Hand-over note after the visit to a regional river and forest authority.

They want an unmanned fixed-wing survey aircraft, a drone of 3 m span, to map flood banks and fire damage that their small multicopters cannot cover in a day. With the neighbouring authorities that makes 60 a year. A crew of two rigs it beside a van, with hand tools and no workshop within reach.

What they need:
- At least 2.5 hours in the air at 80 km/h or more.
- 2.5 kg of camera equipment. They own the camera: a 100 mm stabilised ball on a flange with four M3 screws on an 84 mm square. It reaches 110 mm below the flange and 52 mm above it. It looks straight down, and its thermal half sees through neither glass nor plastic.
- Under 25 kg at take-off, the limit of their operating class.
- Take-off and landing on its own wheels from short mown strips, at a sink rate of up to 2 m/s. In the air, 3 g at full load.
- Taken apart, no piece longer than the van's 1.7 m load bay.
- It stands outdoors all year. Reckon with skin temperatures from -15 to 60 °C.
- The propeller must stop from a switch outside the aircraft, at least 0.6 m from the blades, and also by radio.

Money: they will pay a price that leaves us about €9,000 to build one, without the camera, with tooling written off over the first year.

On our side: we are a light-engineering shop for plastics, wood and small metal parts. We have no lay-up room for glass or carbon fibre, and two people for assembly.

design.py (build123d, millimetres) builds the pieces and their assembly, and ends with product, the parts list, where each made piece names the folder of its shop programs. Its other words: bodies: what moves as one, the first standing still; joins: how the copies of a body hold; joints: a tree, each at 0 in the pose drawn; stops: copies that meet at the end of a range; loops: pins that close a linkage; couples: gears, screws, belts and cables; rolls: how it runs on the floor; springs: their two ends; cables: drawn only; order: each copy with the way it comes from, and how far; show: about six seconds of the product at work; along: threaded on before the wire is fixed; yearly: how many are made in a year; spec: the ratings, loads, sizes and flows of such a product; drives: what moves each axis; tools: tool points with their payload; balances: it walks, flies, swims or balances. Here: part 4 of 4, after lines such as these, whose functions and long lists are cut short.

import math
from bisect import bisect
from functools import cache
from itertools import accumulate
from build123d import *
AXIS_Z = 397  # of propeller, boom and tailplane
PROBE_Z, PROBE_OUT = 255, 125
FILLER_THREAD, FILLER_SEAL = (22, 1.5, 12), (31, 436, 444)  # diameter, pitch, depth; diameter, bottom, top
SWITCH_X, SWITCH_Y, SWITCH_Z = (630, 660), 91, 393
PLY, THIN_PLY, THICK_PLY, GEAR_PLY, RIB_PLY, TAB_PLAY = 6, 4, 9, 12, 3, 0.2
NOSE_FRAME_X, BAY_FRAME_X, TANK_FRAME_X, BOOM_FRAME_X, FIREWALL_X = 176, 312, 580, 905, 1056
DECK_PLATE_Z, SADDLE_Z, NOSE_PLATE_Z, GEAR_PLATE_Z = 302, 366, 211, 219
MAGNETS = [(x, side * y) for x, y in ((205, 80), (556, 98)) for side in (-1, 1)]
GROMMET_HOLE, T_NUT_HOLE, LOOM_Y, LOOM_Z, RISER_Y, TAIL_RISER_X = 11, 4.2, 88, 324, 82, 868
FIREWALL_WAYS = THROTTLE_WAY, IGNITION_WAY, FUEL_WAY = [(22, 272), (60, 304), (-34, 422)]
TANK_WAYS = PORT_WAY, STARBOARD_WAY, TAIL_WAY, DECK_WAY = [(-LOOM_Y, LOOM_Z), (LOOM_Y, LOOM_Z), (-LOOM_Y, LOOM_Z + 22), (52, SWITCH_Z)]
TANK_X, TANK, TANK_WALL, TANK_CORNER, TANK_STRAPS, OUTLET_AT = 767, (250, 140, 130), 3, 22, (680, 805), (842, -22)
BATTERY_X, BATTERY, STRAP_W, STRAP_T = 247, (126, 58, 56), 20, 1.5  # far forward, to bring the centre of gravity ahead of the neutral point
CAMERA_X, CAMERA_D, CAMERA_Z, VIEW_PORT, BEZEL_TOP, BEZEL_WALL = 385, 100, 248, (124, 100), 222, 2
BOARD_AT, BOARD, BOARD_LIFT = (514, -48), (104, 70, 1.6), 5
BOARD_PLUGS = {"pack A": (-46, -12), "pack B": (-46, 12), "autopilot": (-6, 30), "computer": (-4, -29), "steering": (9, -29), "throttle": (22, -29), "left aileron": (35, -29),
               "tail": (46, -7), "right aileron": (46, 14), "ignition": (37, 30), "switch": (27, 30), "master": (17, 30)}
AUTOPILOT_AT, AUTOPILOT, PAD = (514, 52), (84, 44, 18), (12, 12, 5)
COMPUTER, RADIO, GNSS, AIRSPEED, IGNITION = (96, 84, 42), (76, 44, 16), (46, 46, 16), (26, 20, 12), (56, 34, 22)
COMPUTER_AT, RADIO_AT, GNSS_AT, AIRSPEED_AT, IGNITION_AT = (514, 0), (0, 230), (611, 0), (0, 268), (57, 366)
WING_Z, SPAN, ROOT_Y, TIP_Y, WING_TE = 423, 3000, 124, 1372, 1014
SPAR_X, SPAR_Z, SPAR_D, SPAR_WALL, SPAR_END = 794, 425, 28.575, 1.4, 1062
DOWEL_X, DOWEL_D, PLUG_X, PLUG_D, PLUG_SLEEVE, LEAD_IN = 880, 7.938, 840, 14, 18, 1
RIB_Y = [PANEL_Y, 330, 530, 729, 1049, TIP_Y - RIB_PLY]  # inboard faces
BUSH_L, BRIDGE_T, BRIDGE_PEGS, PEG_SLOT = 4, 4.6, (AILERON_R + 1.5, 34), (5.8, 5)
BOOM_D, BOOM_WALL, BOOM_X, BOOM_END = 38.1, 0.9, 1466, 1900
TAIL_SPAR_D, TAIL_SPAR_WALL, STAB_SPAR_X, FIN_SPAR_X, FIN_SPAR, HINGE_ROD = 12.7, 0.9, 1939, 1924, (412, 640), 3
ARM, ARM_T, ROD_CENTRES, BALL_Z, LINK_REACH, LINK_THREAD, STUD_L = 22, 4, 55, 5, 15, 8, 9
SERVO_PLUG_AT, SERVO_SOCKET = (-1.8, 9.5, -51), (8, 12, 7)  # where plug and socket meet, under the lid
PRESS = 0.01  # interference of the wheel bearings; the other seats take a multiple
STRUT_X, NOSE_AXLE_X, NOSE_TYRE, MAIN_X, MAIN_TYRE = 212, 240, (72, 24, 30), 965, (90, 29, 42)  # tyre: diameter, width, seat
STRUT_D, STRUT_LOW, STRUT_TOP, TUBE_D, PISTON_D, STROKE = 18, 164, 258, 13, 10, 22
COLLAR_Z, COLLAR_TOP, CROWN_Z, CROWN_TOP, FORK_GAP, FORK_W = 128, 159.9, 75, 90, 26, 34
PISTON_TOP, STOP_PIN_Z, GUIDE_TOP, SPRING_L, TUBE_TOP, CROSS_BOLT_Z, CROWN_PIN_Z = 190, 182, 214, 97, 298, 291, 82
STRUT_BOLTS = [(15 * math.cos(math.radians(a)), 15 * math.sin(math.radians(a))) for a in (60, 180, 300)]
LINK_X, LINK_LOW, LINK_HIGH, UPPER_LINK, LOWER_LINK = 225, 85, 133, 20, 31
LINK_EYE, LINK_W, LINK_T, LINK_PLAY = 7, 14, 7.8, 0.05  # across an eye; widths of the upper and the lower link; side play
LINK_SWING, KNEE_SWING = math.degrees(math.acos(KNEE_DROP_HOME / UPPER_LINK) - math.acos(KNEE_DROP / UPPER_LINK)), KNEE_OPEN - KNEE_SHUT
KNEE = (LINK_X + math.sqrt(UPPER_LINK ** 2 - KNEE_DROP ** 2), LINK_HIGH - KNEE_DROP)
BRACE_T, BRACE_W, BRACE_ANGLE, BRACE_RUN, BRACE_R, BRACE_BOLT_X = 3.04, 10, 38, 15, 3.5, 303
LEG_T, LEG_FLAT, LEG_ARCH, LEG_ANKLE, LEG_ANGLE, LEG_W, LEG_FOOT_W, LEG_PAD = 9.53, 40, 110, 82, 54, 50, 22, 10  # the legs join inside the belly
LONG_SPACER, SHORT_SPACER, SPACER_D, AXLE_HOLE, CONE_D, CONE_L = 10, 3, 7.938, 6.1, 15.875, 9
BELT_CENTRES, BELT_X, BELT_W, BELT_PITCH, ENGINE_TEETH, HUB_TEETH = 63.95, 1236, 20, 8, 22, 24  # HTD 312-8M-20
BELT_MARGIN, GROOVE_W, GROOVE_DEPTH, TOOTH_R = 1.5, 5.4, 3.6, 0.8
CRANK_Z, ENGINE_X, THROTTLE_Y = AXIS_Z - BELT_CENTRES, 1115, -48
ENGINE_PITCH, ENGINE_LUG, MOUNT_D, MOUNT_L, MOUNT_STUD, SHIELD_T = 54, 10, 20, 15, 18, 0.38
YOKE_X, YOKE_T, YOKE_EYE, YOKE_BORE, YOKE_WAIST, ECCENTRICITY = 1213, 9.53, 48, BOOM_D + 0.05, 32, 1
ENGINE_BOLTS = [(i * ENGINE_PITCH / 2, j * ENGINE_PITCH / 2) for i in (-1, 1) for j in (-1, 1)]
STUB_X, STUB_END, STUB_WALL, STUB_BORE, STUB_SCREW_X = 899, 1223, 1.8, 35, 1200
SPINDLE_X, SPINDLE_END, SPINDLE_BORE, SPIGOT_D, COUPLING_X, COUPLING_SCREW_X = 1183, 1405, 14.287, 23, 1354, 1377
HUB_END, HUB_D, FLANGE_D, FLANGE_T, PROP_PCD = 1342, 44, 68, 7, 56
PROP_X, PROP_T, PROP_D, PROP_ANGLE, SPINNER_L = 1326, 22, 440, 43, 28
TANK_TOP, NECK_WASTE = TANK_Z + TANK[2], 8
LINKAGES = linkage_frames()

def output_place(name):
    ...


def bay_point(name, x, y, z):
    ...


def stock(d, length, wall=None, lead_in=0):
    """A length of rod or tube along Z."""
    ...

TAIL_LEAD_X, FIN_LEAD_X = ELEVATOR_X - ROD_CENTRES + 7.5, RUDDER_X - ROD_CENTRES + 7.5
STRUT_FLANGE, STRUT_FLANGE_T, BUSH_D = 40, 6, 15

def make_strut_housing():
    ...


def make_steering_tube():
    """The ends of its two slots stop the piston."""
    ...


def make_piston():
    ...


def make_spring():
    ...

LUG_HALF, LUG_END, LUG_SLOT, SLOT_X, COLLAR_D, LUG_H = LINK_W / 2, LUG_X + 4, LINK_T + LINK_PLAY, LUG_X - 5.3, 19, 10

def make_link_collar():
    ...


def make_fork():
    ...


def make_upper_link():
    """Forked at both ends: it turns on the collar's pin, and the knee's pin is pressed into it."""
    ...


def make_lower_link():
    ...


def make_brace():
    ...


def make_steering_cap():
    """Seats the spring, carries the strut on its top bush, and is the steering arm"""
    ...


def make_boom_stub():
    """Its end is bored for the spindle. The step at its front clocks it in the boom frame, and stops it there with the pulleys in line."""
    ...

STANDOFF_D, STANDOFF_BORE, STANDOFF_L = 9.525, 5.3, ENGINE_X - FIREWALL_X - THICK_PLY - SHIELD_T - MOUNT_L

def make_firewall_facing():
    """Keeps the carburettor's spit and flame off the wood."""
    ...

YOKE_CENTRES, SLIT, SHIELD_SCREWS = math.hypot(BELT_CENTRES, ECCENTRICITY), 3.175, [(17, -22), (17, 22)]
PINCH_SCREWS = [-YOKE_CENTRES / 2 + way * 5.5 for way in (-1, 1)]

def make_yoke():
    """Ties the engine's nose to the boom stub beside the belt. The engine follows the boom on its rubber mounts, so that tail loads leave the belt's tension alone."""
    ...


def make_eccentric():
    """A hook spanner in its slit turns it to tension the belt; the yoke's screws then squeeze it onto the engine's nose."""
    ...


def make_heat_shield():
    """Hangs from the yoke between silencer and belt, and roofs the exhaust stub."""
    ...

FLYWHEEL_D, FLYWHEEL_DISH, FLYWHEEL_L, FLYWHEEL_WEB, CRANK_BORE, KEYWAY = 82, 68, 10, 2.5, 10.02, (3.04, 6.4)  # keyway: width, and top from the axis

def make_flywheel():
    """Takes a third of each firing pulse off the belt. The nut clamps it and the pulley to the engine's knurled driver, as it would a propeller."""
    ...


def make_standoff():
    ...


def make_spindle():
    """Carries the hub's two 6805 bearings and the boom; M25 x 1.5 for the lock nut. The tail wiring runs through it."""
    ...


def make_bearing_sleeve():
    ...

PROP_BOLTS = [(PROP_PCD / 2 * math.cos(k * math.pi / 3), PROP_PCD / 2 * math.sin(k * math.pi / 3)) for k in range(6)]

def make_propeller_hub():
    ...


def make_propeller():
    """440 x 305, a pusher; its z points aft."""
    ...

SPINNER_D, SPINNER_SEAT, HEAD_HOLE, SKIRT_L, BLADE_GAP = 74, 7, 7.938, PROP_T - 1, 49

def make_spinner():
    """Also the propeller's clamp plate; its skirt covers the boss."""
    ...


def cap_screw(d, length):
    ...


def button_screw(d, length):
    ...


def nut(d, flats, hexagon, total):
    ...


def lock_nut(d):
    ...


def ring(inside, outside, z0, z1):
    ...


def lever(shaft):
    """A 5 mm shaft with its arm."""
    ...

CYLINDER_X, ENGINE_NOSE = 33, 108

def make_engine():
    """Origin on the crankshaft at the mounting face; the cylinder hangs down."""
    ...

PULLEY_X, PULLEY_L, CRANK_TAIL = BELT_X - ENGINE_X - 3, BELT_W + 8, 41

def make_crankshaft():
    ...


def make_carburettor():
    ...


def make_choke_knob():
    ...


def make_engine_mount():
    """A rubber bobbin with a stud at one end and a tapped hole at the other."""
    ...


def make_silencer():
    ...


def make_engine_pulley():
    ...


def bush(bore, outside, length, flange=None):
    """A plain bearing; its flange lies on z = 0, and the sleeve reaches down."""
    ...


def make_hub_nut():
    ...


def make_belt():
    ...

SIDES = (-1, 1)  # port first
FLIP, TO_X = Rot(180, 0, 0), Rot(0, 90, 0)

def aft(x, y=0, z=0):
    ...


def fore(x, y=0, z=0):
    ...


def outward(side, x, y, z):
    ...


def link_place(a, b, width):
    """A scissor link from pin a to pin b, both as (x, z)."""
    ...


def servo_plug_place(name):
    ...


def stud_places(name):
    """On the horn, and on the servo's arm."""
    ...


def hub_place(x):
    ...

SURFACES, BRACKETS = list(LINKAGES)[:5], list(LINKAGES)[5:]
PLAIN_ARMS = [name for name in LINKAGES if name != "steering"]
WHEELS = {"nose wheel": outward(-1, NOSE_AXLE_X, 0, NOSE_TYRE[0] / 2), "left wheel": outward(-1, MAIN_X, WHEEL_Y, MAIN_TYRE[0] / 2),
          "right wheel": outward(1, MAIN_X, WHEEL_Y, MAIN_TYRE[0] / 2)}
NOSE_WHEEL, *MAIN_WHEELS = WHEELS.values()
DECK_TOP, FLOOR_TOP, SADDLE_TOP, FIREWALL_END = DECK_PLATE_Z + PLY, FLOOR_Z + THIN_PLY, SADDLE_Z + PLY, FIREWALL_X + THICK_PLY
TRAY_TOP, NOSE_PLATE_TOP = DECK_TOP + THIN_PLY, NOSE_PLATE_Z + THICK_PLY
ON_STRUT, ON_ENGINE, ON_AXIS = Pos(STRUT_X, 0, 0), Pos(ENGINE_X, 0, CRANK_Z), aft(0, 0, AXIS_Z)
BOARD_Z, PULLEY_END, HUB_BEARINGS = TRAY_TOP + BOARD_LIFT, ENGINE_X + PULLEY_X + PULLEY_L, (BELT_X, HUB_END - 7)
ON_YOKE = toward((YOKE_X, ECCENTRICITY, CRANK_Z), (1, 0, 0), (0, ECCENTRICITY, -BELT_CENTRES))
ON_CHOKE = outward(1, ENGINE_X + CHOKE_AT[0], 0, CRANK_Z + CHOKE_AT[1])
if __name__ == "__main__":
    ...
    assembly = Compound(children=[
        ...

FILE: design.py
        *[place * FLIP * lock_nut(6) for place in (NOSE_WHEEL * Pos(0, 0, -FORK_W / 2), *(wheel * Pos(0, 0, -10 - CONE_L - LEG_T) for wheel in MAIN_WHEELS))],  # Axle nut
        ON_STRUT * make_strut_housing(),  # Strut housing-1
        *[Pos(STRUT_X + x, y, NOSE_PLATE_TOP) * ring(4.3, 9, 0, 0.8) for x, y in (*STRUT_BOLTS, (BRACE_BOLT_X - STRUT_X, 0))],  # Strut washer
        *[Pos(STRUT_X + x, y, NOSE_PLATE_TOP + 0.8) * cap_screw(4, 16) for x, y in STRUT_BOLTS],  # Strut screw
        *[place * bush(TUBE_D, BUSH_D + 4 * PRESS, 16, COLLAR_D) for place in (Pos(STRUT_X, 0, STRUT_LOW - BRACE_T) * FLIP, Pos(STRUT_X, 0, STRUT_TOP))],  # Strut bush
        Pos(STRUT_X, 0, STRUT_LOW - BRACE_T) * make_brace(),  # Brace-1
        Pos(BRACE_BOLT_X, 0, NOSE_PLATE_Z - BRACE_T) * FLIP * cap_screw(4, 20),  # Brace screw-1
        Pos(BRACE_BOLT_X, 0, NOSE_PLATE_TOP + 0.8) * lock_nut(4),  # Brace nut-1
        ON_STRUT * make_steering_tube(),  # Steering tube-1
        Pos(STRUT_X, 0, COLLAR_Z) * make_link_collar(),  # Link collar-1
        ON_STRUT * make_steering_cap(),  # Steering cap-1
        outward(1, STRUT_X, 9.5, CROSS_BOLT_Z) * cap_screw(3, 25),  # Cap bolt-1
        outward(-1, STRUT_X, 9.5, CROSS_BOLT_Z) * lock_nut(3),  # Cap nut-1
        Pos(STRUT_X, 0, PISTON_TOP) * make_spring(),  # Strut spring-1
        ON_STRUT * make_piston(),  # Piston-1
        ON_STRUT * make_fork(),  # Fork-1
        outward(1, STRUT_X, -6, STOP_PIN_Z) * stock(3, 12),  # Stop pin-1
        outward(1, STRUT_X, -15, CROWN_PIN_Z) * stock(3, 30),  # Crown pin-1
        link_place((LINK_X, LINK_HIGH), KNEE, LINK_W) * make_upper_link(),  # Upper link-1
        link_place(KNEE, (LINK_X, LINK_LOW), LINK_T) * make_lower_link(),  # Lower link-1
        *[outward(1, x, -LUG_HALF, z) * stock(3, LINK_W) for x, z in ((LINK_X, LINK_HIGH), (LINK_X, LINK_LOW), KNEE)],  # Link pin
        ON_ENGINE * make_engine(),  # Engine-1
        ON_ENGINE * make_crankshaft(),  # Crankshaft-1
        ON_ENGINE * make_carburettor(),  # Carburettor-1
        LINKAGES["throttle"][0].location * lever(16),  # Throttle lever-1
        ON_CHOKE * make_choke_knob(),  # Choke knob-1
        ON_ENGINE * make_silencer(),  # Silencer-1
        aft(FIREWALL_END, 0, CRANK_Z) * make_firewall_facing(),  # Firewall facing-1
        *[aft(FIREWALL_END + SHIELD_T, y, CRANK_Z + z) * make_engine_mount() for y, z in ENGINE_BOLTS],  # Engine mount
        *[aft(ENGINE_X - STANDOFF_L, y, CRANK_Z + z) * make_standoff() for y, z in ENGINE_BOLTS],  # Engine standoff
        *[aft(ENGINE_X + ENGINE_LUG, y, CRANK_Z + z) * cap_screw(5, 50) for y, z in ENGINE_BOLTS],  # Engine screw
        *[fore(FIREWALL_X, y, CRANK_Z + z) * ring(5.3, 15, 0, 1.2) for y, z in ENGINE_BOLTS],  # Engine washer
        *[fore(FIREWALL_X - 1.2, y, CRANK_Z + z) * lock_nut(5) for y, z in ENGINE_BOLTS],  # Engine nut
        aft(YOKE_X, ECCENTRICITY, CRANK_Z) * make_eccentric(),  # Eccentric-1
        ON_YOKE * make_yoke(),  # Yoke-1
        *[ON_YOKE * outward(1, x, YOKE_WAIST / 2, YOKE_T / 2) * cap_screw(4, 40) for x in PINCH_SCREWS],  # Pinch screw
        *[ON_YOKE * outward(-1, x, YOKE_WAIST / 2, YOKE_T / 2) * lock_nut(4) for x in PINCH_SCREWS],  # Pinch nut
        ON_YOKE * Pos(0, 0, YOKE_T) * make_heat_shield(),  # Heat shield-1
        *[ON_YOKE * Pos(x, y, YOKE_T + SHIELD_T) * button_screw(3, 8) for x, y in SHIELD_SCREWS],  # Shield screw
        aft(ENGINE_X + PULLEY_X, 0, CRANK_Z) * make_engine_pulley(),  # Engine pulley-1
        aft(PULLEY_END, 0, CRANK_Z) * Rot(0, 0, 90) * make_flywheel(),  # Flywheel-1
        aft(PULLEY_END + FLYWHEEL_WEB, 0, CRANK_Z) * nut(10, 16, 8.4, 8.4),  # Pulley nut-1
        aft(BELT_X + BELT_MARGIN) * make_belt(),  # Belt-1
        aft(STUB_X, 0, AXIS_Z) * make_boom_stub(),  # Boom stub-1
        ON_AXIS * make_spindle(),  # Spindle-1
        *[Pos(STUB_SCREW_X, 0, AXIS_Z) * Rot(turn, 0, 0) * Pos(0, 0, BOOM_D / 2) * button_screw(4, 8) for turn in (0, 180)],  # Stub screw
        *[aft(x, 0, AXIS_Z) * ring(25, 28.8, 0, 7) for x in HUB_BEARINGS],  # Hub bearing inner
        *[aft(x, 0, AXIS_Z) * ring(29.3, 37, 0, 7) for x in HUB_BEARINGS],  # Hub bearing outer
        aft(BELT_X + 7, 0, AXIS_Z) * make_bearing_sleeve(),  # Bearing sleeve-1
        aft(HUB_END, 0, AXIS_Z) * make_hub_nut(),  # Hub nut-1
        hub_place(0) * make_propeller_hub(),  # Propeller hub-1
        hub_place(PROP_X) * make_propeller(),  # Propeller-1
        hub_place(PROP_X + PROP_T / 2) * make_spinner(),  # Spinner-1
        *[hub_place(PROP_X + PROP_T / 2 + SPINNER_SEAT) * Pos(x, y, 0) * cap_screw(4, 35) for x, y in PROP_BOLTS],  # Propeller screw
    ])


def n(name, *numbers):
    return [f"{name}-{k}" for k in numbers]


def one(*names):
    return [f"{name}-1" for name in names]


def lot(name, count, k=0):
    """The k-th set of count copies."""
    return n(name, *range(k * count + 1, (k + 1) * count + 1))


def made(names, material, finish, **more):
    return {name: {"folder": name.lower().replace(" ", "_"), "material": material, "finish": finish, **more} for name in names}


def bought(names, what, finish=None, material=None, grams=None, **more):
    told = {"finish": finish, "material": material, "grams": grams}
    return {name: {"bought": what, **{key: value for key, value in told.items() if value}, **more} for name in names}


def thread(male, d, pitch, start, end):
    return {"male": male, "d": d, "pitch": pitch, "from": list(start), "to": list(end)}


def xyz(vector):
    return [round(v, 4) for v in vector]


def put(copies, way=None, travel=None, **more):
    return {"put": copies, **({"from": xyz(way), "travel": travel} if way is not None else {}), **more}


def group(name, *steps):
    return {"group": name, "steps": list(steps)}


def glued(piece, *others):
    return [[piece, other, "glue"] for other in others]


def pressed(piece, *others):
    return [[piece, other, "press"] for other in others]


UP, DOWN, AFT, FORE, PORT, STARBOARD = (0, 0, 1), (0, 0, -1), (1, 0, 0), (-1, 0, 0), (0, -1, 0), (0, 1, 0)
HANDS = ((1, "Left", PORT), (2, "Right", STARBOARD))
RIBS = ["Root rib", "Inner rib", "Middle rib", "Aileron rib", "Hinge rib", "Tip rib"]
WEB_NAMES = ["Front web", "Middle web", "Rear web", "Rear spar"]
GREY, GEAR_GREY, BLACK, ALLOY = "#949ba0 paint", "#8b9094 paint", "black plastic", "aluminium 6061-T6"
ENGINE_UNIT = "two-stroke petrol motor 35 cc 3 kW with rear carburettor, choke and silencer"
SERVO_UNIT = "wing servo 30 x 10, 8.4 V, 1.4 N m, with 22 mm arm"
STEERING_UNIT = "wing servo 30 x 10, 8.4 V, 1.4 N m, with 22 mm servo saver that gives at 1.1 N m"
RADIO_UNIT = "telemetry and command radio 5 V 4 W with whip antenna"
COMPUTER_UNIT = "camera recorder and video transmitter 6 to 17 V 15 W with stub antenna"
LINK_UNIT = "ball link M3 with stud"
THROWS = {"left aileron": 20, "right aileron": 20, "left elevator": 25, "right elevator": 25, "rudder": 25, "steering": 30, "throttle": 37}
AILERON_PIECES = ["Inner aileron", "Outer aileron", "Aileron bridge", "Aileron rod", "Aileron insert", "Aileron screw"]
MOVED = {**{f"{hand.lower()} aileron": [f"{piece}-{k}" for piece in AILERON_PIECES] for k, hand, _ in HANDS},
         **{f"{hand.lower()} elevator": n("Elevator", k) + lot("Hinge bush", 3, k - 1) for k, hand, _ in HANDS}, "rudder": one("Rudder") + lot("Hinge bush", 3, 2),
         "steering": one("Steering tube", "Link collar", "Steering cap", "Cap bolt", "Cap nut", "Strut spring", "Link pin"), "throttle": one("Throttle lever")}


def servo_copies(name):
    """Its case and its arm."""
    return [f"{piece}-{PLAIN_ARMS.index(name) + 1}" for piece in ("Servo", "Servo arm")] if name in PLAIN_ARMS else one("Steering servo", "Servo saver")


def linkage_bodies():
    bodies = {}
    for k, name in enumerate(LINKAGES):
        bodies[name] = MOVED[name] + n("Ball stud", 2 * k + 1) + n("Stud nut", 2 * k + 1)
        bodies[f"{name} servo"] = servo_copies(name)[1:] + n("Ball stud", 2 * k + 2) + n("Stud nut", 2 * k + 2)
        bodies[f"{name} pushrod"] = n("Pushrod", k + 1) + lot("Link socket", 2, k) + lot("Jam nut", 2, k)
    return bodies


def hinge(name, on, at, axis, **more):
    return {"name": name, "type": "hinge", "on": on, "moves": name, "at": xyz(at), "axis": xyz(axis), **more}


def ball_at(name, end):
    return (stud_places(name)[end] * Pos(0, 0, BALL_Z)).position


def linkage_joints(name):
    frame = LINKAGES[name][0]
    return [hinge(f"{name} servo", "airframe", output_place(name).position, frame.z_dir, range=[-THROWS[name], THROWS[name]]),
            hinge(f"{name} pushrod", f"{name} servo", ball_at(name, 1), frame.z_dir), hinge(name, "airframe", frame.origin, frame.z_dir)]


def servo_steps(name):
    k, out = list(LINKAGES).index(name), LINKAGES[name][0].x_dir
    steps = [put(servo_copies(name), out, 25), put(lot("Servo screw", 4, k), out, 20)]
    if name in SURFACES:
        steps += [put(n("Servo socket", k + 1) + n("Servo plug", k + 1), out, 25), put(n("Servo lid", k + 1), out, 25), put(lot("Lid screw", 4, k), out, 12)]
    return steps


def link_steps(name):
    k, frame = list(LINKAGES).index(name), LINKAGES[name][0]
    end = lambda i: n("Link socket", 2 * k + i) + n("Ball stud", 2 * k + i)
    way = frame.y_dir * LINKAGES[name][1]
    return [group(f"{name} link", put(n("Pushrod", k + 1)), put(n("Jam nut", 2 * k + 1), -way, 12), put(n("Jam nut", 2 * k + 2), way, 12), put(end(1), -way, 12), put(end(2), way, 12)),
            put([f"@{name} link"], frame.z_dir, 12), put(lot("Stud nut", 2, k), -frame.z_dir, 5.5)]


PADS = {"Autopilot": n("Gel pad", 1, 2, 3, 4), "Radio": n("Gel pad", 5, 6), "GNSS receiver": n("Gel pad", 7, 8), "Airspeed sensor": n("Gel pad", 9)}


def pad_steps(name, out, *more):
    return [put(PADS[name], out, 10), put(one(name, *more), out, 20)]


def wheel_steps(k, name, hub, tyre_copy, out, *more):
    bearing = lambda i: n("Wheel bearing inner", 2 * k + i) + n("Wheel bearing outer", 2 * k + i)
    return group(name, put([hub]), put([tyre_copy], out, 40), put(bearing(1), -Vector(out), 15), put(n("Long spacer", k + 1), out, 25), put(bearing(2), out, 15), *more)


def bushed(name, surface, k, along):
    """A tail surface with its three bushes, which are bonded on the bench; along is the way of its hinge."""
    (first, middle, last), along = lot("Hinge bush", 3, k), Vector(along)
    sideways = lambda way: [xyz(along * way * (BUSH_L + 1)), [-15, 0, 0]]
    return group(name, put([surface]), put([middle], path=sideways(-1)), put([first], -along, 8), put([last], path=sideways(1)))


def wing_steps(k, hand, out):
    name, ribs = f"{hand.lower()} aileron", [f"{rib}-{k}" for rib in RIBS]
    return [group(f"{hand} wing", put(n("Spar tube", k)), put(n("Lock block", k), -Vector(out), 100), put(ribs[:1], -Vector(out), 15),
                  *(put([rib], out, SPAN / 2 - y) for rib, y in zip(ribs[1:5], RIB_Y[1:])), put([f"{web}-{k}" for web in WEB_NAMES], UP, 55), put(ribs[5:], out, 10),
                  put(n("Nose strip", k), FORE, 30), put(n("Loom plug", k), -Vector(out), 20), *(put([copy], -Vector(out), 8) for copy in lot("Aileron bush", 3, k - 1)),
                  put(one(f"{hand} servo box"), DOWN, 40), put(one(f"{hand} lower skin"), DOWN, 50), put(one(f"{hand} upper skin"), UP, 50),
                  group(name, put(n("Inner aileron", k)), put(n("Aileron insert", k), UP, 8), put(n("Aileron bridge", k), out, 12), put(n("Outer aileron", k), out, 12)),
                  put([f"@{name}"], AFT, 40), put(n("Aileron rod", k), out, 660), put(n("Aileron screw", k), UP, 12), put(one(f"{hand} wing tip"), out, 30),
                  *servo_steps(name), *link_steps(name))]


def wing_joins(k, hand):
    ribs, webs, skins = [f"{rib}-{k}" for rib in RIBS], [f"{web}-{k}" for web in WEB_NAMES], one(f"{hand} lower skin", f"{hand} upper skin")
    return [*glued(f"Spar tube-{k}", ribs[0], f"Lock block-{k}"), *(join for web in webs for join in glued(web, *ribs)), *glued(f"Nose strip-{k}", *ribs[1:5]),
            *(join for skin in skins for join in glued(skin, *ribs, *webs, f"Nose strip-{k}")), *glued(*skins), *glued(f"{hand} wing tip-1", ribs[5]),
            *glued(f"{hand} servo box-1", *webs[2:]), *glued(ribs[0], f"Loom plug-{k}"), *glued("Joiner-1", f"Lock plug-{k}"),
            *([rib, copy, "glue"] for rib, copy in zip(ribs[3:], lot("Aileron bush", 3, k - 1))), *glued(f"Aileron bridge-{k}", f"Inner aileron-{k}", f"Outer aileron-{k}"),
            *glued("Stabiliser spar-1", f"{hand} stabiliser-1"), *glued(f"{hand} stabiliser-1", "Tail body-1", f"Stabiliser tip-{k}"),  # the spar is bonded in the root rib only; the other ribs slide on it
            *glued(f"Elevator-{k}", *lot("Hinge bush", 3, k - 1)), *glued(f"Elevator rod-{k}", "Tail body-1"),  # the rod passes its bushes dry; the glue is in the tail body's blind hole
            *glued(f"{hand} wing root-1", f"Socket sleeve-{k}", *one("Dowel", "Front deck", "Filler seal"), *n("Wing sleeve", k, k + 2)), *glued(f"Socket sleeve-{k}", f"Loom socket-{k}"),
            *glued(f"{hand} pod half-1", *one("Nose frame", "Bay frame", "Tank frame", "Boom frame", "Firewall", "Equipment deck", "Probe collar", "Window bezel", "Rear deck", "Front hatch seal")),
            *glued(f"Gear web-{k}", *one("Gear plate", "Boom frame", "Firewall")), *glued(f"Saddle rail-{k}", *one("Saddle", "Tank frame", "Boom frame")),
            *([frame, post, "glue"] for frame, post in zip(one("Boom frame", "Firewall", "Firewall"), lot("Panel post", 3, k - 1))), *glued(f"{hand} cowl-1", f"Baffle-{k}")]


def cable(d, finish, start, *points):
    """A lead on the airframe, from the first point to the last; start and the last argument are its directions there."""
    *points, end = [Vector(p) for p in points]
    ways = [Vector(start), *(((b - a).normalized() + (c - b).normalized()).normalized() for a, b, c in zip(points, points[1:], points[2:])), end]
    return {"d": d, "finish": finish, "through": [["airframe", xyz(p), xyz(way)] for p, way in zip(points, ways)]}


def from_board(plug, d, finish, *points):
    x, y = (a + b for a, b in zip(BOARD_AT, BOARD_PLUGS[plug]))
    return cable(d, finish, UP, (x, y, BOARD_Z + BOARD[2]), *points)


def through(x, way, y=0, z=0):
    """Two points that lead straight through a frame's hole, a little off its centre."""
    return [(x + reach, way[0] + y, way[1] + z) for reach in (-5, 12)]


def servo_end(name):
    """The end of a servo's lead: on its socket under a lid, or else on its case."""
    x, z = (SERVO_PLUG_AT[0], SERVO_PLUG_AT[2] - SERVO_SOCKET[2] / 2) if name in SURFACES else (0, -40.5)
    return bay_point(name, x, 7.5, z - 11.5).position, bay_point(name, x, 7.5, z).position, LINKAGES[name][0].z_dir


def servo_tail(name):
    plug = Plane(servo_plug_place(name) * Pos(0, 4, 0))
    return cable(2.5, SIGNAL, plug.y_dir, plug.origin, bay_point(name, SERVO_PLUG_AT[0], 20.5, -40.5).position, LINKAGES[name][0].z_dir)


def side_leads(side, hand):
    return [cable(3, SIGNAL, (0, side, 0), (PLUG_X, side * (ROOT_Y + 10.5), SPAR_Z), (PLUG_X, side * 710, SPAR_Z), (PLUG_X + 2, side * 740, SPAR_Z), (866, side * 770, SPAR_Z),
                  (893, side * 800, 422), *servo_end(f"{hand} aileron")),
            cable(2.5, SIGNAL, AFT, (SPINDLE_END + 10.5, side * 3, AXIS_Z), (1880, side * 5, 395), (1915, side * 4.5, 389), (STAB_SPAR_X, side * 4.5, 385), (1962, side * 7, 391),
                  (TAIL_LEAD_X, side * 28, AXIS_Z), (TAIL_LEAD_X, side * 100, AXIS_Z), *servo_end(f"{hand} elevator"))]


POWER, SIGNAL, HOSE = "red rubber", "black rubber", "yellow rubber"
AUTOPILOT_FRONT, AUTOPILOT_SIDE, AUTOPILOT_Z = AUTOPILOT_AT[0] - AUTOPILOT[0] / 2, AUTOPILOT_AT[1] - AUTOPILOT[1] / 2, 326
CABLES = [
    from_board("pack A", 5, POWER, (448, -61, 343), (400, -64, 337), (352, -58, 335), (BATTERY_X + BATTERY[0] / 2, -BATTERY[1] / 2, 335), FORE),
    from_board("pack B", 5, POWER, (462, -14, 347), (445, 35, 342), (395, 62, 335), (352, 56, 335), (BATTERY_X + BATTERY[0] / 2, BATTERY[1] / 2, 335), FORE),
    from_board("autopilot", 4, SIGNAL, (508, -3, 335), (508, 17, 329), (508, AUTOPILOT_SIDE, AUTOPILOT_Z), STARBOARD),
    from_board("computer", 4, POWER, (503, -54, 351), (489, -14, 351), (486, 8, 322), (486, 8, FLOOR_TOP + COMPUTER[2]), DOWN),
    from_board("steering", 3, SIGNAL, (503, -86, 340), (400, -78, 326), (318, -76, 326), (284, -74, 305), (256, -56, 258), (STRUT_X + 5, -47.5, 241.5), FORE),
    from_board("throttle", 3, SIGNAL, (544, -87, 337), (561, -92, 327), *through(TANK_FRAME_X, PORT_WAY, -1.6), (750, -LOOM_Y - 2, LOOM_Z), *through(BOOM_FRAME_X, PORT_WAY), (950, -72, 312),
               (1000, -15, 292), (1032, 19, 274), *through(FIREWALL_X, THROTTLE_WAY), (1084, 21, 271), *servo_end("throttle")),
    from_board("ignition", 3, POWER, (552, 0, 346), (552, 60, 346), (560, 85, 328), *through(TANK_FRAME_X, STARBOARD_WAY, 1.6), (750, LOOM_Y + 2, LOOM_Z), *through(BOOM_FRAME_X, STARBOARD_WAY),
               (950, 82, 320), (1020, 61, 305), *through(FIREWALL_X, IGNITION_WAY), (1076, 66, 314), (1075, 69, IGNITION_AT[1] - IGNITION[0] / 2), UP),
    from_board("left aileron", 3, SIGNAL, (555, -81, 333), (566, -86, 326), *through(TANK_FRAME_X, PORT_WAY, 1.6), (800, -85, LOOM_Z), (PLUG_X, -RISER_Y, 355), (PLUG_X, -RISER_Y, 400),
               (PLUG_X, 16 - ROOT_Y, SPAR_Z), PORT),
    from_board("right aileron", 3, SIGNAL, (560, -14, 342), (558, 60, 341), (564, 83, 326), *through(TANK_FRAME_X, STARBOARD_WAY, -1.6), (800, 85, LOOM_Z), (PLUG_X, RISER_Y, 355), (PLUG_X, RISER_Y, 400),
               (PLUG_X, ROOT_Y - 16, SPAR_Z), STARBOARD),
    from_board("tail", 5, SIGNAL, (552, -60, 344), (557, -84, 347), *through(TANK_FRAME_X, TAIL_WAY), (825, -92, 338), (TAIL_RISER_X - 2, -RISER_Y - 1, 356), (TAIL_RISER_X, -RISER_Y, 378),
               (TAIL_RISER_X, -60, AXIS_Z - 1), (874, -14, AXIS_Z), (STUB_X, 0, AXIS_Z), (940, 0, AXIS_Z), (SPINDLE_END - 16, 0, AXIS_Z), AFT),
    *(from_board(plug, 2.5, POWER, (540, 5, 365), (556, 46, SWITCH_Z - 2), *through(TANK_FRAME_X, DECK_WAY, y, 1), (x - 16, 53, SWITCH_Z), (x, SWITCH_Y - 18, SWITCH_Z), STARBOARD)
      for plug, x, y in zip(("switch", "master"), SWITCH_X, (1.5, -1.5))),
    *side_leads(-1, "left"), *side_leads(1, "right"), *map(servo_tail, SURFACES),
    cable(2.5, SIGNAL, AFT, (SPINDLE_END + 10.5, 0, AXIS_Z), (1880, 0, 395), (1915, 0, 389), (STAB_SPAR_X, 0, 385), (1957, 0, 393), (FIN_LEAD_X, -1, 416), *servo_end("rudder")),
    cable(4, SIGNAL, AFT, (CAMERA_X + CAMERA_D / 2, 0, 268), (COMPUTER_AT[0] - COMPUTER[0] / 2, 0, 264), AFT),
    cable(3, SIGNAL, PORT, (536, AUTOPILOT_SIDE, AUTOPILOT_Z), (536, 10, 311), (536, 8, FLOOR_TOP + COMPUTER[2]), DOWN),
    cable(3, SIGNAL, STARBOARD, (622, GNSS[1] / 2, 386), (612, 47, 390), *through(TANK_FRAME_X, DECK_WAY, 0, -1.7)[::-1], (555, 52, 388), (540, 52, 365), (540, 52, AUTOPILOT_Z + AUTOPILOT[2] / 2), DOWN),
    cable(3, SIGNAL, STARBOARD, (NOSE_FRAME_X - 13, RADIO[0] / 2, RADIO_AT[1]), (162, 52, 244), (180, 52, 258), (245, 64, 270), (288, 79, 305), (325, 80, 322), (430, 73, 323),
          (AUTOPILOT_FRONT, 64, AUTOPILOT_Z), AFT),
    cable(3, SIGNAL, STARBOARD, (NOSE_FRAME_X - 11, AIRSPEED[1] / 2, AIRSPEED_AT[1]), (166, 34, 266), (184, 48, 264), (245, 60, 274), (284, 74, 305), (325, 75, 322), (430, 68, 323),
          (AUTOPILOT_FRONT, 56, AUTOPILOT_Z), AFT),
    *(cable(3, HOSE, AFT, (30, side * 2, PROBE_Z), (NOSE_FRAME_X - PAD[2] - AIRSPEED[2], side * 4, AIRSPEED_AT[1]), AFT) for side in SIDES),
    cable(5, SIGNAL, AFT, (FIREWALL_END + IGNITION[2], 58, 350), (1118, 58, 332), (1136, 56, 275), (1146, 42, 241), (ENGINE_X + CYLINDER_X, 18, CRANK_Z - 100), PORT),
    cable(2.5, SIGNAL, AFT, (FIREWALL_END + IGNITION[2], 50, 380), (1122, 32, 375), (1146, 8, 370), (1170, 7, 369), (1188, 28, 358), (1196, 37, 341), (ENGINE_X + 82, 24, CRANK_Z), PORT),
    cable(5, HOSE, UP, (*OUTLET_AT, TANK_TOP + 12), (866, -34, 408), (915, -44, 411), (985, -36, 420), (FIREWALL_X - 34, *FUEL_WAY), AFT),
    cable(5, HOSE, AFT, (FIREWALL_END + 10, *FUEL_WAY), (1096, -32, 402), (1100, -18, 374), (ENGINE_X - 15, -9, CRANK_Z + 17), DOWN),
]

product = {
    "name": "Fixed-wing survey drone",
    "yearly": 60,
    "pieces": {
        **made(["Left pod half", "Right pod half", "Hatch", "Left upper skin", "Right upper skin", "Left lower skin", "Right lower skin"], "ABS", GREY),
        **made(["Front deck", "Left wing root", "Right wing root", "Left wing tip", "Right wing tip", "Inner aileron", "Outer aileron", "Strake", "Left stabiliser", "Right stabiliser",
                "Stabiliser tip", "Elevator", "Fin", "Rudder", "Aileron bridge", "Finger cup", "Left cowl", "Right cowl", "Rear deck", "Left vent panel", "Right vent panel", "Tail body"], "PA12", GREY),
        **made(["Window bezel", "Lock block", "Left servo box", "Right servo box", "Servo bracket", "Steering cap", "Panel post"], "PA12", "grey plastic"),
        **made(["Nose frame", "Bay frame", "Tank frame", "Boom frame", "Firewall", "Nose plate", "Gear plate", "Floor", "Equipment deck", "Tray", "Hatch frame", "Saddle",
                "Saddle rail", "Gear web", *RIBS], "plywood", "plywood"),
        **made(["Longeron"], "spruce", "spruce"),
        **made([*WEB_NAMES, "Nose strip"], "ABS", "white plastic"),
        **made(["Tank"], "HDPE", "white plastic"),
        **made(["Propeller"], "beech", "black paint"),
        **made(["Power board"], "FR4", "green plastic"),
        **made(["Spar tube", "Dowel", "Aileron rod", "Stabiliser spar", "Fin spar", "Boom stub", "Engine standoff", "Bearing sleeve", "Lock plug", "Propeller hub", "Yoke", "Eccentric"], ALLOY, "aluminium"),
        **made(["Boom", "Boom coupling", "Spinner"], ALLOY, GREY),
        **made(["Strut housing", "Link collar", "Fork", "Main hub", "Nose hub"], ALLOY, GEAR_GREY),
        **made(["Probe collar"], ALLOY, "black paint"),
        **made(["Joiner", "Spindle", "Leg nut plate", "Long spacer", "Short spacer", "Axle cone"], "aluminium 7075-T6", "aluminium"),
        **made(["Main bow", "Leg clamp", "Upper link"], "aluminium 7075-T6", GEAR_GREY),
        **made(["Servo lid"], "aluminium 5052-H32", GREY),
        **made(["Baffle"], "aluminium 5052-H32", "aluminium"),
        **made(["Brace"], "aluminium 5052-H32", "black paint"),
        **made(["Piston"], "alloy steel 42CrMo4", "chrome"),
        **made(["Lower link", "Steering tube"], "alloy steel 42CrMo4", "zinc steel"),
        **made(["Flywheel"], "steel C45", "zinc steel"),
        **made(["Firewall facing", "Heat shield", "Pushrod", "Elevator rod", "Rudder rod"], "stainless steel 304", "stainless steel"),
        **made(["Strut spring"], "spring steel", "steel"),
        **bought(["Engine"], ENGINE_UNIT, "aluminium", "aluminium", 750),
        **bought(["Crankshaft"], ENGINE_UNIT, "steel", "steel", 95, threads=[thread(True, 10, 1, (PULLEY_X + CRANK_TAIL, 0, 0), (PULLEY_X + PULLEY_L, 0, 0))]),
        **bought(["Carburettor"], ENGINE_UNIT, "aluminium", "aluminium", 110),
        **bought(["Throttle lever"], ENGINE_UNIT, "zinc steel", "steel", 6),
        **bought(["Choke knob"], ENGINE_UNIT, "zinc steel", "steel", 7),
        **bought(["Silencer"], ENGINE_UNIT, "aluminium", "aluminium", 120),
        **bought(["Ignition unit"], "CDI ignition unit 4.8 to 8.4 V 0.7 A", BLACK, "ABS", 120),
        **bought(["Engine pulley"], "timing pulley HTD 22-8M-20, bore 10 with keyway", "aluminium", "aluminium", 140),
        **bought(["Belt"], "high-power timing belt HTD 312-8M-20 CXP", "black rubber", "rubber CR", 35),
        **bought(["Engine mount"], "anti-vibration mount 20 x 15, M5 stud and M5 hole", "black rubber", "rubber NBR", 14,
                 threads=[thread(True, 5, 0.8, (0, 0, -MOUNT_STUD), (0, 0, 0)), thread(False, 5, 0.8, (0, 0, MOUNT_L), (0, 0, MOUNT_L - 7))]),
        **bought(["Engine washer"], "large washer 5.3 x 15 x 1.2", "zinc steel", "steel", 1.4),
        **bought(["Servo"], SERVO_UNIT, "black paint", "aluminium", 27),
        **bought(["Servo arm"], SERVO_UNIT, "aluminium", "aluminium", 3),
        **bought(["Steering servo"], STEERING_UNIT, "black paint", "aluminium", 27),
        **bought(["Servo saver"], STEERING_UNIT, "aluminium", "aluminium", 7),
        **bought(["Servo socket", "Servo plug"], "keyed latching connector pair, 3 poles, 3 A", "white plastic", "PA6", 0.5),
        **bought(["Link socket"], LINK_UNIT, BLACK, "PA6", 0.7, threads=[thread(False, 3, 0.5, (LINK_REACH, 0, BALL_Z), (LINK_REACH - LINK_THREAD, 0, BALL_Z))]),
        **bought(["Ball stud"], LINK_UNIT, "steel", "steel", 1.2, threads=[thread(True, 3, 0.5, (0, 0, 0), (0, 0, -STUD_L))]),
        **bought(["Battery"], "LiPo pack 2S 7.4 V 20000 mAh with protection and thermistor", "blue plastic", "PVC", 860),
        **bought(["Autopilot"], "autopilot with IMU, barometer, 8 servo outputs, 4 serial ports and 3 analogue inputs, 5 V 2.5 W", BLACK, "ABS", 75),
        **bought(["Computer"], COMPUTER_UNIT, "black paint", "aluminium", 380),
        **bought(["Video antenna"], COMPUTER_UNIT, BLACK, "ABS", 8),
        **bought(["Radio"], RADIO_UNIT, "black paint", "aluminium", 60),
        **bought(["Radio antenna"], RADIO_UNIT, BLACK, "ABS", 12),
        **bought(["GNSS receiver"], "GNSS receiver with antenna and compass 5 V 0.6 W", BLACK, "ABS", 45),
        **bought(["Airspeed sensor"], "differential pressure sensor 5 V 0.1 W", BLACK, "ABS", 10),
        **bought(["Camera"], "stabilised daylight and thermal survey camera, 100 mm ball, 6 to 17 V 10 W", "dark grey paint", "aluminium", 1200),
        **bought(["Pitot probe"], "pitot-static probe 8 x 155", "stainless steel", "stainless steel 304", 22),
        **bought(["Loom socket"], "keyed round socket, 10 poles, 5 A each", BLACK, "PA6", 4),
        **bought(["Loom plug"], "keyed round plug, 10 poles, 5 A each", BLACK, "PA6", 4),
        **bought(["Socket sleeve"], "neoprene sponge tube 14 x 18 x 16", "black rubber", "rubber CR", 0.6),  # the wing's socket floats in it by 0.5
        **bought(["Ignition switch", "Master switch"], "toggle switch 28 V 5 A with M6 x 0.75 bush", BLACK, "PA6", 4, threads=[thread(True, 6, 0.75, (0, 0, 5), (0, 0, -3))]),
        **bought(["Nose tyre"], "foam-filled rubber tyre 72 x 24", "black rubber", "rubber", 35),
        **bought(["Main tyre"], "foam-filled rubber tyre 90 x 29", "black rubber", "rubber", 65),
        **bought(["Fuel cap"], "fluted fuel cap M22 x 1.5 with gasket and two-way vent valve that opens at 2 kPa", BLACK, "PA6", 6, threads=[thread(True, *FILLER_THREAD[:2], (0, 0, 0), (0, 0, -9))]),
        **bought(["Filler seal"], "rubber sleeve 25 x 31 x 8", "black rubber", "rubber NBR", 2.5),
        **bought(["Front hatch seal"], "self-adhesive rubber strip 10 x 1.4", "black rubber", "rubber CR", 4),
        **bought(["Rear hatch seal"], "self-adhesive neoprene sponge strip 11 x 6", "black rubber", "rubber CR", 11),
        **bought(["Fuel filter"], "in-line petrol filter 12 x 53", "aluminium", "aluminium", 7),
        **bought(["Fuel nipple"], "barbed tank outlet 8 with clunk line", "brass", "brass", 6),
        **bought(["Tank grommet"], "fuel tank grommet 7.3 x 11 x 3", "black rubber", "rubber NBR", 0.7),
        **bought(["Firewall grommet"], "cable grommet 8 x 11 x 9", "black rubber", "rubber NBR", 1),
        **bought(["Bulkhead grommet"], "cable grommet 8 x 11 x 3", "black rubber", "rubber NBR", 0.6),
        **bought(["Boom rivet"], "blind rivet 3.2 x 6", "aluminium", "aluminium", 0.3, set=True),
        **bought(["Tank strap"], "hook-and-loop strap 20 x 600", "black fabric", "fabric", 12),
        **bought(["Battery strap"], "hook-and-loop strap 20 x 400", "black fabric", "fabric", 8),
        **bought(["Gel pad"], "self-adhesive damping pad 12 x 12 x 5", "blue rubber", "silicone", 0.8),
        **bought(["Board spacer"], "nylon spacer 3.2 x 6 x 5", "white plastic", "PA6", 0.1),
        **bought(["Wing sleeve"], "aluminium spacer 6.2 x 10 x 10", "aluminium", "aluminium", 1.3),
        **bought(["Strut bush"], "flanged plain bearing 13 x 15 x 16", "dark grey plastic", "acetal (POM)", 1.2),
        **bought(["Aileron bush"], "sintered bronze bush 5 x 7 x 4", "bronze", "sintered bronze", 0.5),
        **bought(["Hinge bush"], "sintered bronze bush 3 x 5 x 4", "bronze", "sintered bronze", 0.3),
        **bought(["Wing T-nut"], "drive-in T-nut M6", "zinc steel", "steel", 4, threads=[thread(False, 6, 1, (0, 0, PLY), (0, 0, -1.3))]),
        **bought(["T-nut"], "drive-in T-nut M3", "zinc steel", "steel", 0.9, threads=[thread(False, 3, 0.5, (0, 0, THIN_PLY), (0, 0, -1))]),
        **bought(["Hub nut"], "bearing lock nut M25 x 1.5", "steel", "steel", 25, threads=[thread(False, 25, 1.5, (0, 0, 0), (0, 0, 7))]),
        **bought(["Wheel bearing inner", "Wheel bearing outer"], "BEARING 686"),
        **bought(["Hub bearing inner", "Hub bearing outer"], "BEARING 6805"),
        **{name: {"bought": size} for size, names in {
            "MAGNET 10x4": ["Magnet"], "INSERT M3x4": ["Cowl insert", "Panel insert", "Aileron insert"], "ISO4026 M3x6": ["Aileron screw"], "ISO4762 M4x40": ["Pinch screw"], "ISO4762 M5x50": ["Engine screw"],
            "ISO7380 M3x8": ["Cowl screw", "Shield screw"], "ISO7380 M3x10": ["Panel screw"], "ISO7380 M4x8": ["Stub screw"], "ISO7380 M5x35": ["Leg bolt"], "ISO7380 M6x45": ["Nose axle"], "ISO7380 M6x50": ["Main axle"],
            "ISO4762 M3x8": ["Computer screw"], "ISO4762 M3x10": ["Camera screw"], "ISO4762 M3x12": ["Tray screw", "Ignition screw"], "ISO4762 M3x16": ["Board screw"], "ISO4762 M3x25": ["Cap bolt"],
            "ISO4762 M4x8": ["Coupling screw"], "ISO4762 M4x10": ["Lock screw"], "ISO4762 M4x16": ["Strut screw"], "ISO4762 M4x20": ["Brace screw"], "ISO4762 M4x35": ["Propeller screw"],
            "ISO4762 M6x20": ["Wing bolt"], "TAPPING 2.2x6.5": ["Servo screw", "Lid screw"], "TAPPING 2.9x16": ["Bracket screw"],
            "ISO10511 M3": ["Board nut", "Stud nut", "Cap nut"], "ISO10511 M4": ["Brace nut", "Pinch nut"], "ISO7040 M5": ["Engine nut"], "ISO7040 M6": ["Axle nut"],
            "ISO4035 M3": ["Jam nut"], "ISO4035 M6x0.75": ["Switch nut"], "ISO4032 M10x1": ["Pulley nut"], "ISO7089 M4": ["Strut washer"], "ISO7089 M6": ["Wing washer"],
            "ISO2338 3x12": ["Stop pin"], "ISO2338 3x14": ["Link pin"], "ISO2338 3x30": ["Crown pin"]}.items() for name in names},
    },
    "bodies": {
        "airframe": one("Firewall"),
        **linkage_bodies(),
        "fork": one("Fork", "Piston", "Stop pin", "Crown pin", "Nose axle", "Axle nut", "Long spacer") + n("Link pin", 2) + n("Short spacer", 1, 4) + lot("Wheel bearing inner", 2),
        "upper link": one("Upper link") + n("Link pin", 3),
        "lower link": one("Lower link"),
        "nose wheel": one("Nose hub", "Nose tyre") + lot("Wheel bearing outer", 2),
        **{f"{hand.lower()} wheel": n("Main hub", k) + n("Main tyre", k) + lot("Wheel bearing outer", 2, k) for k, hand, _ in HANDS},
        "crankshaft": one("Crankshaft", "Engine pulley", "Flywheel", "Pulley nut"),
        "choke": one("Choke knob"),
        "propeller": one("Propeller", "Propeller hub", "Spinner") + lot("Hub bearing outer", 2) + lot("Propeller screw", 6),
    },

    # Threads without a lock nut go in with medium threadlocker, or a nylon patch where they are undone in the field; bearing seats get retaining compound. The joins leave both out
    "joins": [
        *glued("Gear plate-1", *one("Firewall", "Boom frame"), *lot("Leg nut plate", 2)), *glued("Nose plate-1", *one("Nose frame", "Bay frame")),
        *(join for strip in lot("Longeron", 4) for join in glued(strip, *one("Bay frame", "Tank frame", "Boom frame"))),
        *glued("Floor-1", *n("Longeron", 1, 2)), *glued("Saddle-1", *one("Tank frame", "Boom frame", "Firewall")),  # the saddle also to both pod halves, by a fillet of thickened epoxy
        *glued("Equipment deck-1", *one("Nose frame", "Bay frame"), *n("Longeron", 3, 4), *lot("Magnet", len(MAGNETS))),
        *pressed("Saddle-1", *lot("Wing T-nut", 4)), *pressed("Equipment deck-1", *lot("T-nut", 7)), *pressed("Floor-1", *n("T-nut", 8, 9)), *pressed("Firewall-1", *n("T-nut", 10, 11)),
        *(join for unit, base in zip(PADS, ("Tray", "Nose frame", "Saddle", "Nose frame")) for copy in one(unit, base) for join in glued(copy, *PADS[unit])),  # self-adhesive, and peeled off to change a unit
        *glued("Hatch frame-1", "Hatch-1", *lot("Magnet", len(MAGNETS), 1)), *([a, b, "magnet"] for a, b in zip(lot("Magnet", len(MAGNETS)), lot("Magnet", len(MAGNETS), 1))),
        *glued("Boom stub-1", *one("Boom frame", "Firewall")), *glued("Left pod half-1", "Right pod half-1"), *glued("Rear deck-1", "Firewall-1"),
        *glued("Hatch-1", "Finger cup-1"), *glued("Probe collar-1", "Pitot probe-1"), *glued("Tank frame-1", "Rear hatch seal-1"),
        ["Yoke-1", "Boom stub-1", "clamp"], ["Yoke-1", "Eccentric-1", "clamp"],
        *([bay, socket, "glue"] for bay, socket in zip(one("Left servo box", "Right servo box", "Left stabiliser", "Right stabiliser", "Fin"), lot("Servo socket", 5))),
        *pressed("Left cowl-1", *lot("Cowl insert", 3)),  # inserts are melted in
        *([piece, insert, "press"] for piece, insert in zip(lot("Panel post", 6) + lot("Inner aileron", 2), lot("Panel insert", 6) + lot("Aileron insert", 2))),
        *pressed("Firewall grommet-3", "Fuel filter-1"), *(["Tank frame-1", copy, "snap"] for copy in lot("Bulkhead grommet", 4)),
        ["Tank-1", "Tank grommet-1", "snap"], ["Tank grommet-1", "Fuel nipple-1", "snap"], *(["Firewall-1", copy, "snap"] for copy in lot("Firewall grommet", 3)),
        *([strap, other, "tie"] for strap in lot("Tank strap", 2) for other in one("Tank", "Longeron")),  # closed by hook and loop
        *(["Battery strap-1", other, "tie"] for other in (*lot("Battery", 2), "Equipment deck-1")),  # closed by hook and loop
        *(join for k, hand, _ in HANDS for join in wing_joins(k, hand)), *glued(*one("Left wing root", "Right wing root")),
        *glued("Boom-1", *one("Boom coupling", "Strake", "Tail body")), *glued("Tail body-1", *one("Stabiliser spar", "Fin spar", "Fin", "Rudder rod")),
        *glued("Fin-1", "Fin spar-1", "Hinge bush-10"), *glued("Rudder-1", *lot("Hinge bush", 3, 2)), *glued("Spindle-1", "Loom socket-3"), *glued("Boom coupling-1", "Loom plug-3"),
        *pressed("Strut housing-1", *lot("Strut bush", 2)), *glued("Steering tube-1", "Link collar-1"), *pressed("Link collar-1", "Link pin-1"), *pressed("Upper link-1", "Link pin-3"),
        *pressed("Piston-1", *one("Stop pin", "Crown pin")), *pressed("Fork-1", "Crown pin-1", "Link pin-2"),
        *pressed("Nose hub-1", "Nose tyre-1", *lot("Wheel bearing outer", 2)),
        *(join for k, _, _ in HANDS for join in pressed(f"Main hub-{k}", f"Main tyre-{k}", *lot("Wheel bearing outer", 2, k))),
        *pressed("Propeller hub-1", *lot("Hub bearing outer", 2)),
    ],
    "joints": [
        *(joint for name in LINKAGES for joint in linkage_joints(name)),
        {"name": "suspension", "type": "slide", "on": "steering", "moves": "fork", "at": [STRUT_X, 0, STOP_PIN_Z], "axis": list(UP), "range": [0, STROKE]},
        hinge("upper link", "steering", (LINK_X, 0, LINK_HIGH), STARBOARD, range=[-LINK_SWING, 0]),
        hinge("lower link", "upper link", (KNEE[0], 0, KNEE[1]), STARBOARD, range=[0, KNEE_SWING]),
        *(hinge(name, "fork" if name == "nose wheel" else "airframe", place.position, STARBOARD) for name, place in WHEELS.items()),
        hinge("crankshaft", "airframe", (ENGINE_X + ENGINE_NOSE, 0, CRANK_Z), AFT), hinge("propeller", "airframe", (PROP_X, 0, AXIS_Z), AFT),
        hinge("choke", "airframe", (ON_CHOKE * Pos(0, 0, 40)).position, STARBOARD, range=[0, 75], holds_by=one("Choke knob", "Carburettor")),  # the carburettor has its detent and stops
    ],
    "loops": [*({"between": [f"{name} pushrod", name], "at": xyz(ball_at(name, 0)), "axis": xyz(LINKAGES[name][0].z_dir)} for name in LINKAGES),
              {"between": ["lower link", "fork"], "at": [LINK_X, 0, LINK_LOW], "axis": list(STARBOARD)}],
    "stops": [{"joint": joint, "at": end, "between": one("Stop pin", "Steering tube")} for joint, home in (("suspension", STROKE), ("upper link", -LINK_SWING), ("lower link", KNEE_SWING)) for end in (0, home)],
    "springs": [{"copy": "Strut spring-1", "from": ["steering", [STRUT_X, 0, PISTON_TOP + SPRING_L]], "to": ["fork", [STRUT_X, 0, PISTON_TOP]]}],
    "couples": [{"follows": "propeller", "drive": "crankshaft", "between": one("Propeller hub", "Engine pulley"), "belt": "Belt-1"}],
    "rolls": {"along": list(FORE), "wheels": [["nose wheel", "Nose tyre-1"], ["left wheel", "Main tyre-1"], ["right wheel", "Main tyre-2"]]},
    # A servo stalls at its peak; it gives its rated torque for seconds, and a third of its peak all day
    "drives": [*({"joint": f"{name} servo", "by": servo_copies(name), "rated": 1.1, "peak": 1.4, "speed": 450} for name in LINKAGES),
               {"joint": "crankshaft", "by": one("Engine", "Crankshaft"), "rated": 3, "peak": 3.3, "speed": 8500 * 6}],
    "tools": [{"on": "Equipment deck-1", "at": [CAMERA_X, 0, DECK_TOP], "payload_kg": 2.5}],
    "balances": True,  # it flies
    "spec": {"grams": 17300,
             "hot": {"Engine-1": 160, "Silencer-1": 300, "Carburettor-1": 50}},
    # Two 7.4 V packs, 30 A each, feed the power board, each through a fuse and an ideal diode; the master switch shuts both diodes, and a broken lead leaves them on.
    # Both pack voltages and the current go to the autopilot, which warns and turns home. The fused rails are:
    #   servos, seven of 7.4 V 3 A: each servo has its own driver, fuse, contacts and 3-core lead with the autopilot's pulses, and takes 0.5 A at work and 3 A stalled
    #   camera, 7.4 V 5 A: recorder 2 A, and through it the camera, 1.4 A; a serial lead from the autopilot brings trigger, gimbal commands, position, attitude and time
    #   5 V 2 A from the converter, which works down to 5.5 V: autopilot 0.5 A, and through it radio 0.8 A, GNSS receiver and airspeed sensor 0.2 A, on serial leads
    #   ignition, 7.4 V 2 A: ignition unit 0.7 A, with HT lead and Hall pickup; the switch on the deck or the autopilot cuts it and stops the engine
    "cables": CABLES,
    "order": [
        put(one("Firewall")), put(lot("Firewall grommet", 3), AFT, 15), put(n("Servo bracket", 2), AFT, 20), put(lot("Bracket screw", 2, 1), FORE, 20), *servo_steps("throttle"),
        group("gear box", put(one("Gear plate")), put(lot("Gear web", 2), UP, 20)), put(["@gear box"], FORE, 20),
        put(one("Firewall facing"), AFT, 10), put(lot("Engine mount", 4), AFT, 25), put(lot("Engine washer", 4), FORE, 15), put(lot("Engine nut", 4), FORE, 15), put(one("Boom frame"), FORE, 20),
        put(lot("Panel post", 6), AFT, 12), *(put(lot("Panel insert", 3, k - 1), out, 8) for k, _, out in HANDS),
        put(lot("Leg nut plate", 2), UP, 12), put(one("Main bow"), DOWN, 20), put(lot("Leg clamp", 2), DOWN, 12), put(lot("Leg bolt", 4), DOWN, 40),
        put(lot("Engine standoff", 4), AFT, 10), put(one("Engine", "Crankshaft", "Carburettor", "Throttle lever", "Choke knob", "Silencer"), AFT, 350),
        put(lot("Engine screw", 4), AFT, 55), *link_steps("throttle"),
        put(lot("Longeron", 4), FORE, 20), put(lot("Saddle rail", 2), FORE, 20), put(one("Tank frame"), FORE, 290), put(lot("Bulkhead grommet", 4), FORE, 10),
        group("floor", put(one("Floor")), put(n("T-nut", 8, 9), DOWN, 10)), put(["@floor"], FORE, 600),
        put(one("Bay frame"), FORE, 20), put(one("Nose plate"), FORE, 20), put(one("Nose frame"), FORE, 20),
        put(n("Servo bracket", 1), UP, 80), put(lot("Bracket screw", 2), FORE, 20), *servo_steps("steering"), *pad_steps("Airspeed sensor", FORE), *pad_steps("Radio", FORE, "Radio antenna"),
        put(one("Strut housing"), DOWN, 60), put(lot("Strut washer", 3), UP, 10), put(lot("Strut screw", 3), UP, 20),
        put(one("Brace"), DOWN, 20), put(n("Strut bush", 1), DOWN, 25), put(n("Strut bush", 2), UP, 25), put(one("Brace screw"), DOWN, 25),
        put(n("Strut washer", 4), UP, 12), put(one("Brace nut"), UP, 12),
        group("nose leg", put(one("Steering tube")), put(one("Link collar"), UP, 160), put(one("Piston"), DOWN, 70), put(one("Stop pin"), STARBOARD, 20),
              put(one("Fork"), DOWN, 25), put(one("Crown pin"), STARBOARD, 40), put(one("Lower link"), AFT, 20), put(n("Link pin", 2), PORT, 25),
              put(one("Upper link"), AFT, 20), put(n("Link pin", 1, 3), STARBOARD, 20)),
        put(["@nose leg"], DOWN, 150), put(one("Strut spring"), UP, 115), put(one("Steering cap"), UP, 45), put(one("Cap bolt"), STARBOARD, 30), put(one("Cap nut"), PORT, 10),
        *link_steps("steering"),
        wheel_steps(0, "nose wheel", "Nose hub-1", "Nose tyre-1", PORT, put(n("Short spacer", 1), PORT, 10), put(n("Short spacer", 4), STARBOARD, 10)),
        put(["@nose wheel"], DOWN, 50),
        put(one("Nose axle"), PORT, 50), put(n("Axle nut", 1), STARBOARD, 15),
        *(step for k, hand, out in HANDS for step in (
            wheel_steps(k, f"{hand} wheel", f"Main hub-{k}", f"Main tyre-{k}", out), put(n("Axle cone", k), out, 15), put([f"@{hand} wheel"], out, 30),
            put(n("Short spacer", k + 1), out, 10), put(n("Main axle", k), out, 55), put(n("Axle nut", k + 1), -Vector(out), 15))),
        group("deck", put(one("Equipment deck")), put(lot("Magnet", len(MAGNETS)), UP, 10), put(lot("T-nut", 7), DOWN, 10)), put(["@deck"], UP, 40),
        put(one("Computer", "Video antenna"), UP, 110), put(lot("Computer screw", 2), UP, 20),
        group("tray", put(one("Tray")), put(lot("Board spacer", 4), UP, 10), put(one("Power board"), UP, 10), put(lot("Board screw", 4), UP, 25), put(lot("Board nut", 4), DOWN, 12),
              *pad_steps("Autopilot", UP)),
        put(["@tray"], UP, 60), put(lot("Tray screw", 3), UP, 20), *(put([pack], UP, 60) for pack in lot("Battery", 2)), put(one("Battery strap"), in_place="tied"),
        group("saddle", put(one("Saddle")), put(lot("Wing T-nut", 4), DOWN, 12), *pad_steps("GNSS receiver", UP)),
        put(["@saddle"], UP, 120), put(n("T-nut", 10, 11), FORE, 10), put(one("Ignition unit"), AFT, 20), put(lot("Ignition screw", 2), AFT, 20),
        group("stub", put(one("Spindle")), put(one("Boom stub"), FORE, 50), put(n("Stub screw", 1), UP, 15), put(n("Stub screw", 2), DOWN, 15), put(n("Loom socket", 3), AFT, 20)),
        put(["@stub"], AFT, 180), put(one("Eccentric"), AFT, 70), put(one("Yoke"), AFT, 200), put(lot("Pinch screw", 2), Plane(ON_YOKE).y_dir, 45), put(lot("Pinch nut", 2), -Plane(ON_YOKE).y_dir, 12),
        put(one("Heat shield"), path=[[1, 0, 0], [0, 0, -5], [0, -80, 0]]), put(lot("Shield screw", 2), AFT, 12), put(one("Engine pulley"), AFT, 45),
        group("hub", put(one("Propeller hub")), put(one("Hub bearing inner", "Hub bearing outer"), FORE, 15), put(one("Bearing sleeve"), AFT, 110),
              put(n("Hub bearing inner", 2) + n("Hub bearing outer", 2), AFT, 15)),
        put(["@hub"], AFT, 180), put(one("Hub nut"), AFT, 70),
        put(one("Belt"), in_place="threaded"),  # an endless belt: it passes over the hub's flange, and slides on together with the engine's pulley
        put(one("Flywheel"), path=[[16, 0, 0], [0, -90, 0]]), put(one("Pulley nut"), AFT, 15), put(one("Right pod half"), STARBOARD, 150),
        group("probe", put(one("Probe collar")), put(one("Pitot probe"), FORE, 40)), put(["@probe"], PORT, 30),
        put(one("Window bezel"), PORT, 150), put(one("Left pod half"), PORT, 150), put(one("Front hatch seal"), AFT, 20), put(one("Rear hatch seal"), FORE, 20), put(one("Rear deck"), UP, 90), put(one("Camera"), UP, 120), put(lot("Camera screw", 4), UP, 20),
        put(one("Tank"), UP, 200), put(lot("Tank strap", 2), in_place="tied"), put(one("Tank grommet"), UP, 25), put(one("Fuel nipple"), UP, 25), put(one("Fuel filter"), FORE, 70),
        group("centre", put(one("Dowel")), *(put(one(f"{hand} wing root"), out, 150) for _, hand, out in HANDS), put(lot("Wing sleeve", 4), DOWN, 15), put(one("Filler seal"), DOWN, 15),
              *(put(n(piece, k), out, 20) for k, _, out in HANDS for piece in ("Socket sleeve", "Loom socket")),
              put(one("Front deck"), path=[[-15, 0, -1]]), put(one("Ignition switch", "Master switch"), PORT, 30), put(lot("Switch nut", 2), STARBOARD, 20)),
        put(["@centre"], UP, 100), put(lot("Wing washer", 4), UP, 90), put(lot("Wing bolt", 4), UP, 90), put(one("Fuel cap"), UP, 15),
        put(one("Propeller"), AFT, 100), put(one("Spinner"), AFT, 80), put(lot("Propeller screw", 6), AFT, 60),
        group("tail", put(one("Boom")), put(one("Boom coupling"), FORE, 50), put(n("Loom plug", 3), FORE, 70), put(one("Tail body"), AFT, 150), put(one("Strake"), UP, 20),
              put(lot("Boom rivet", 4), STARBOARD, 10), put(one("Stabiliser spar"), PORT, 430), put(one("Fin spar"), UP, 40),
              *(step for k, hand, out in HANDS for step in (
                  put(one(f"{hand} stabiliser"), out, 360), bushed(f"{hand} elevator", f"Elevator-{k}", k - 1, PORT), put([f"@{hand} elevator"], AFT, 30),
                  put(n("Elevator rod", k), out, 360), put(n("Stabiliser tip", k), out, 30),
                  *servo_steps(f"{hand.lower()} elevator"), *link_steps(f"{hand.lower()} elevator"))),
              put(one("Fin"), UP, 220), put(n("Hinge bush", 10), UP, 30), bushed("rudder", "Rudder-1", 2, UP), put(["@rudder"], AFT, 130),
              put(one("Rudder rod"), UP, 320), *servo_steps("rudder"), *link_steps("rudder")),
        put(["@tail"], AFT, 70), put(n("Coupling screw", 1), UP, 15), put(n("Coupling screw", 2), DOWN, 15),
        group("left cowl", put(one("Left cowl")), put(lot("Cowl insert", 3), STARBOARD, 8), put(n("Baffle", 1), STARBOARD, 100)), put(["@left cowl"], PORT, 130),
        group("right cowl", put(one("Right cowl")), put(n("Baffle", 2), PORT, 100)), put(["@right cowl"], STARBOARD, 130), put(lot("Cowl screw", 3), STARBOARD, 70),
        *(step for k, hand, out in HANDS for step in (put(one(f"{hand} vent panel"), out, 40), put(lot("Panel screw", 3, k - 1), out, 15))),
        group("joiner", put(one("Joiner")), *(put(n("Lock plug", k), out, 270) for k, _, out in HANDS)), put(["@joiner"], PORT, 600),
        *(step for k, hand, out in HANDS for step in (*wing_steps(k, hand, out), put([f"@{hand} wing"], out, 350), put(n("Lock screw", k), DOWN, 50))),
        group("hatch", put(one("Hatch frame")), put(lot("Magnet", len(MAGNETS), 1), DOWN, 10), put(one("Hatch"), UP, 140), put(one("Finger cup"), PORT, 25)), put(["@hatch"], UP, 140),
    ],
    "show": [
        {"move": {"left aileron servo": 20, "right aileron servo": 20, "left elevator servo": 25, "right elevator servo": -25, "rudder servo": 25, "steering servo": 30}, "seconds": 1},
        {"move": {"left aileron servo": -20, "right aileron servo": -20, "left elevator servo": -25, "right elevator servo": 25, "rudder servo": -25, "steering servo": -30}, "seconds": 1.2},
        {"move": {**{f"{name} servo": 0 for name in LINKAGES}, "throttle servo": -30, "crankshaft": 720, "suspension": 10}, "seconds": 1.2},
        {"move": {"throttle servo": 37, "crankshaft": 4320, "roll": 900, "suspension": 0, "left elevator servo": -15, "right elevator servo": 15}, "seconds": 3, "steady": True},
    ],
}
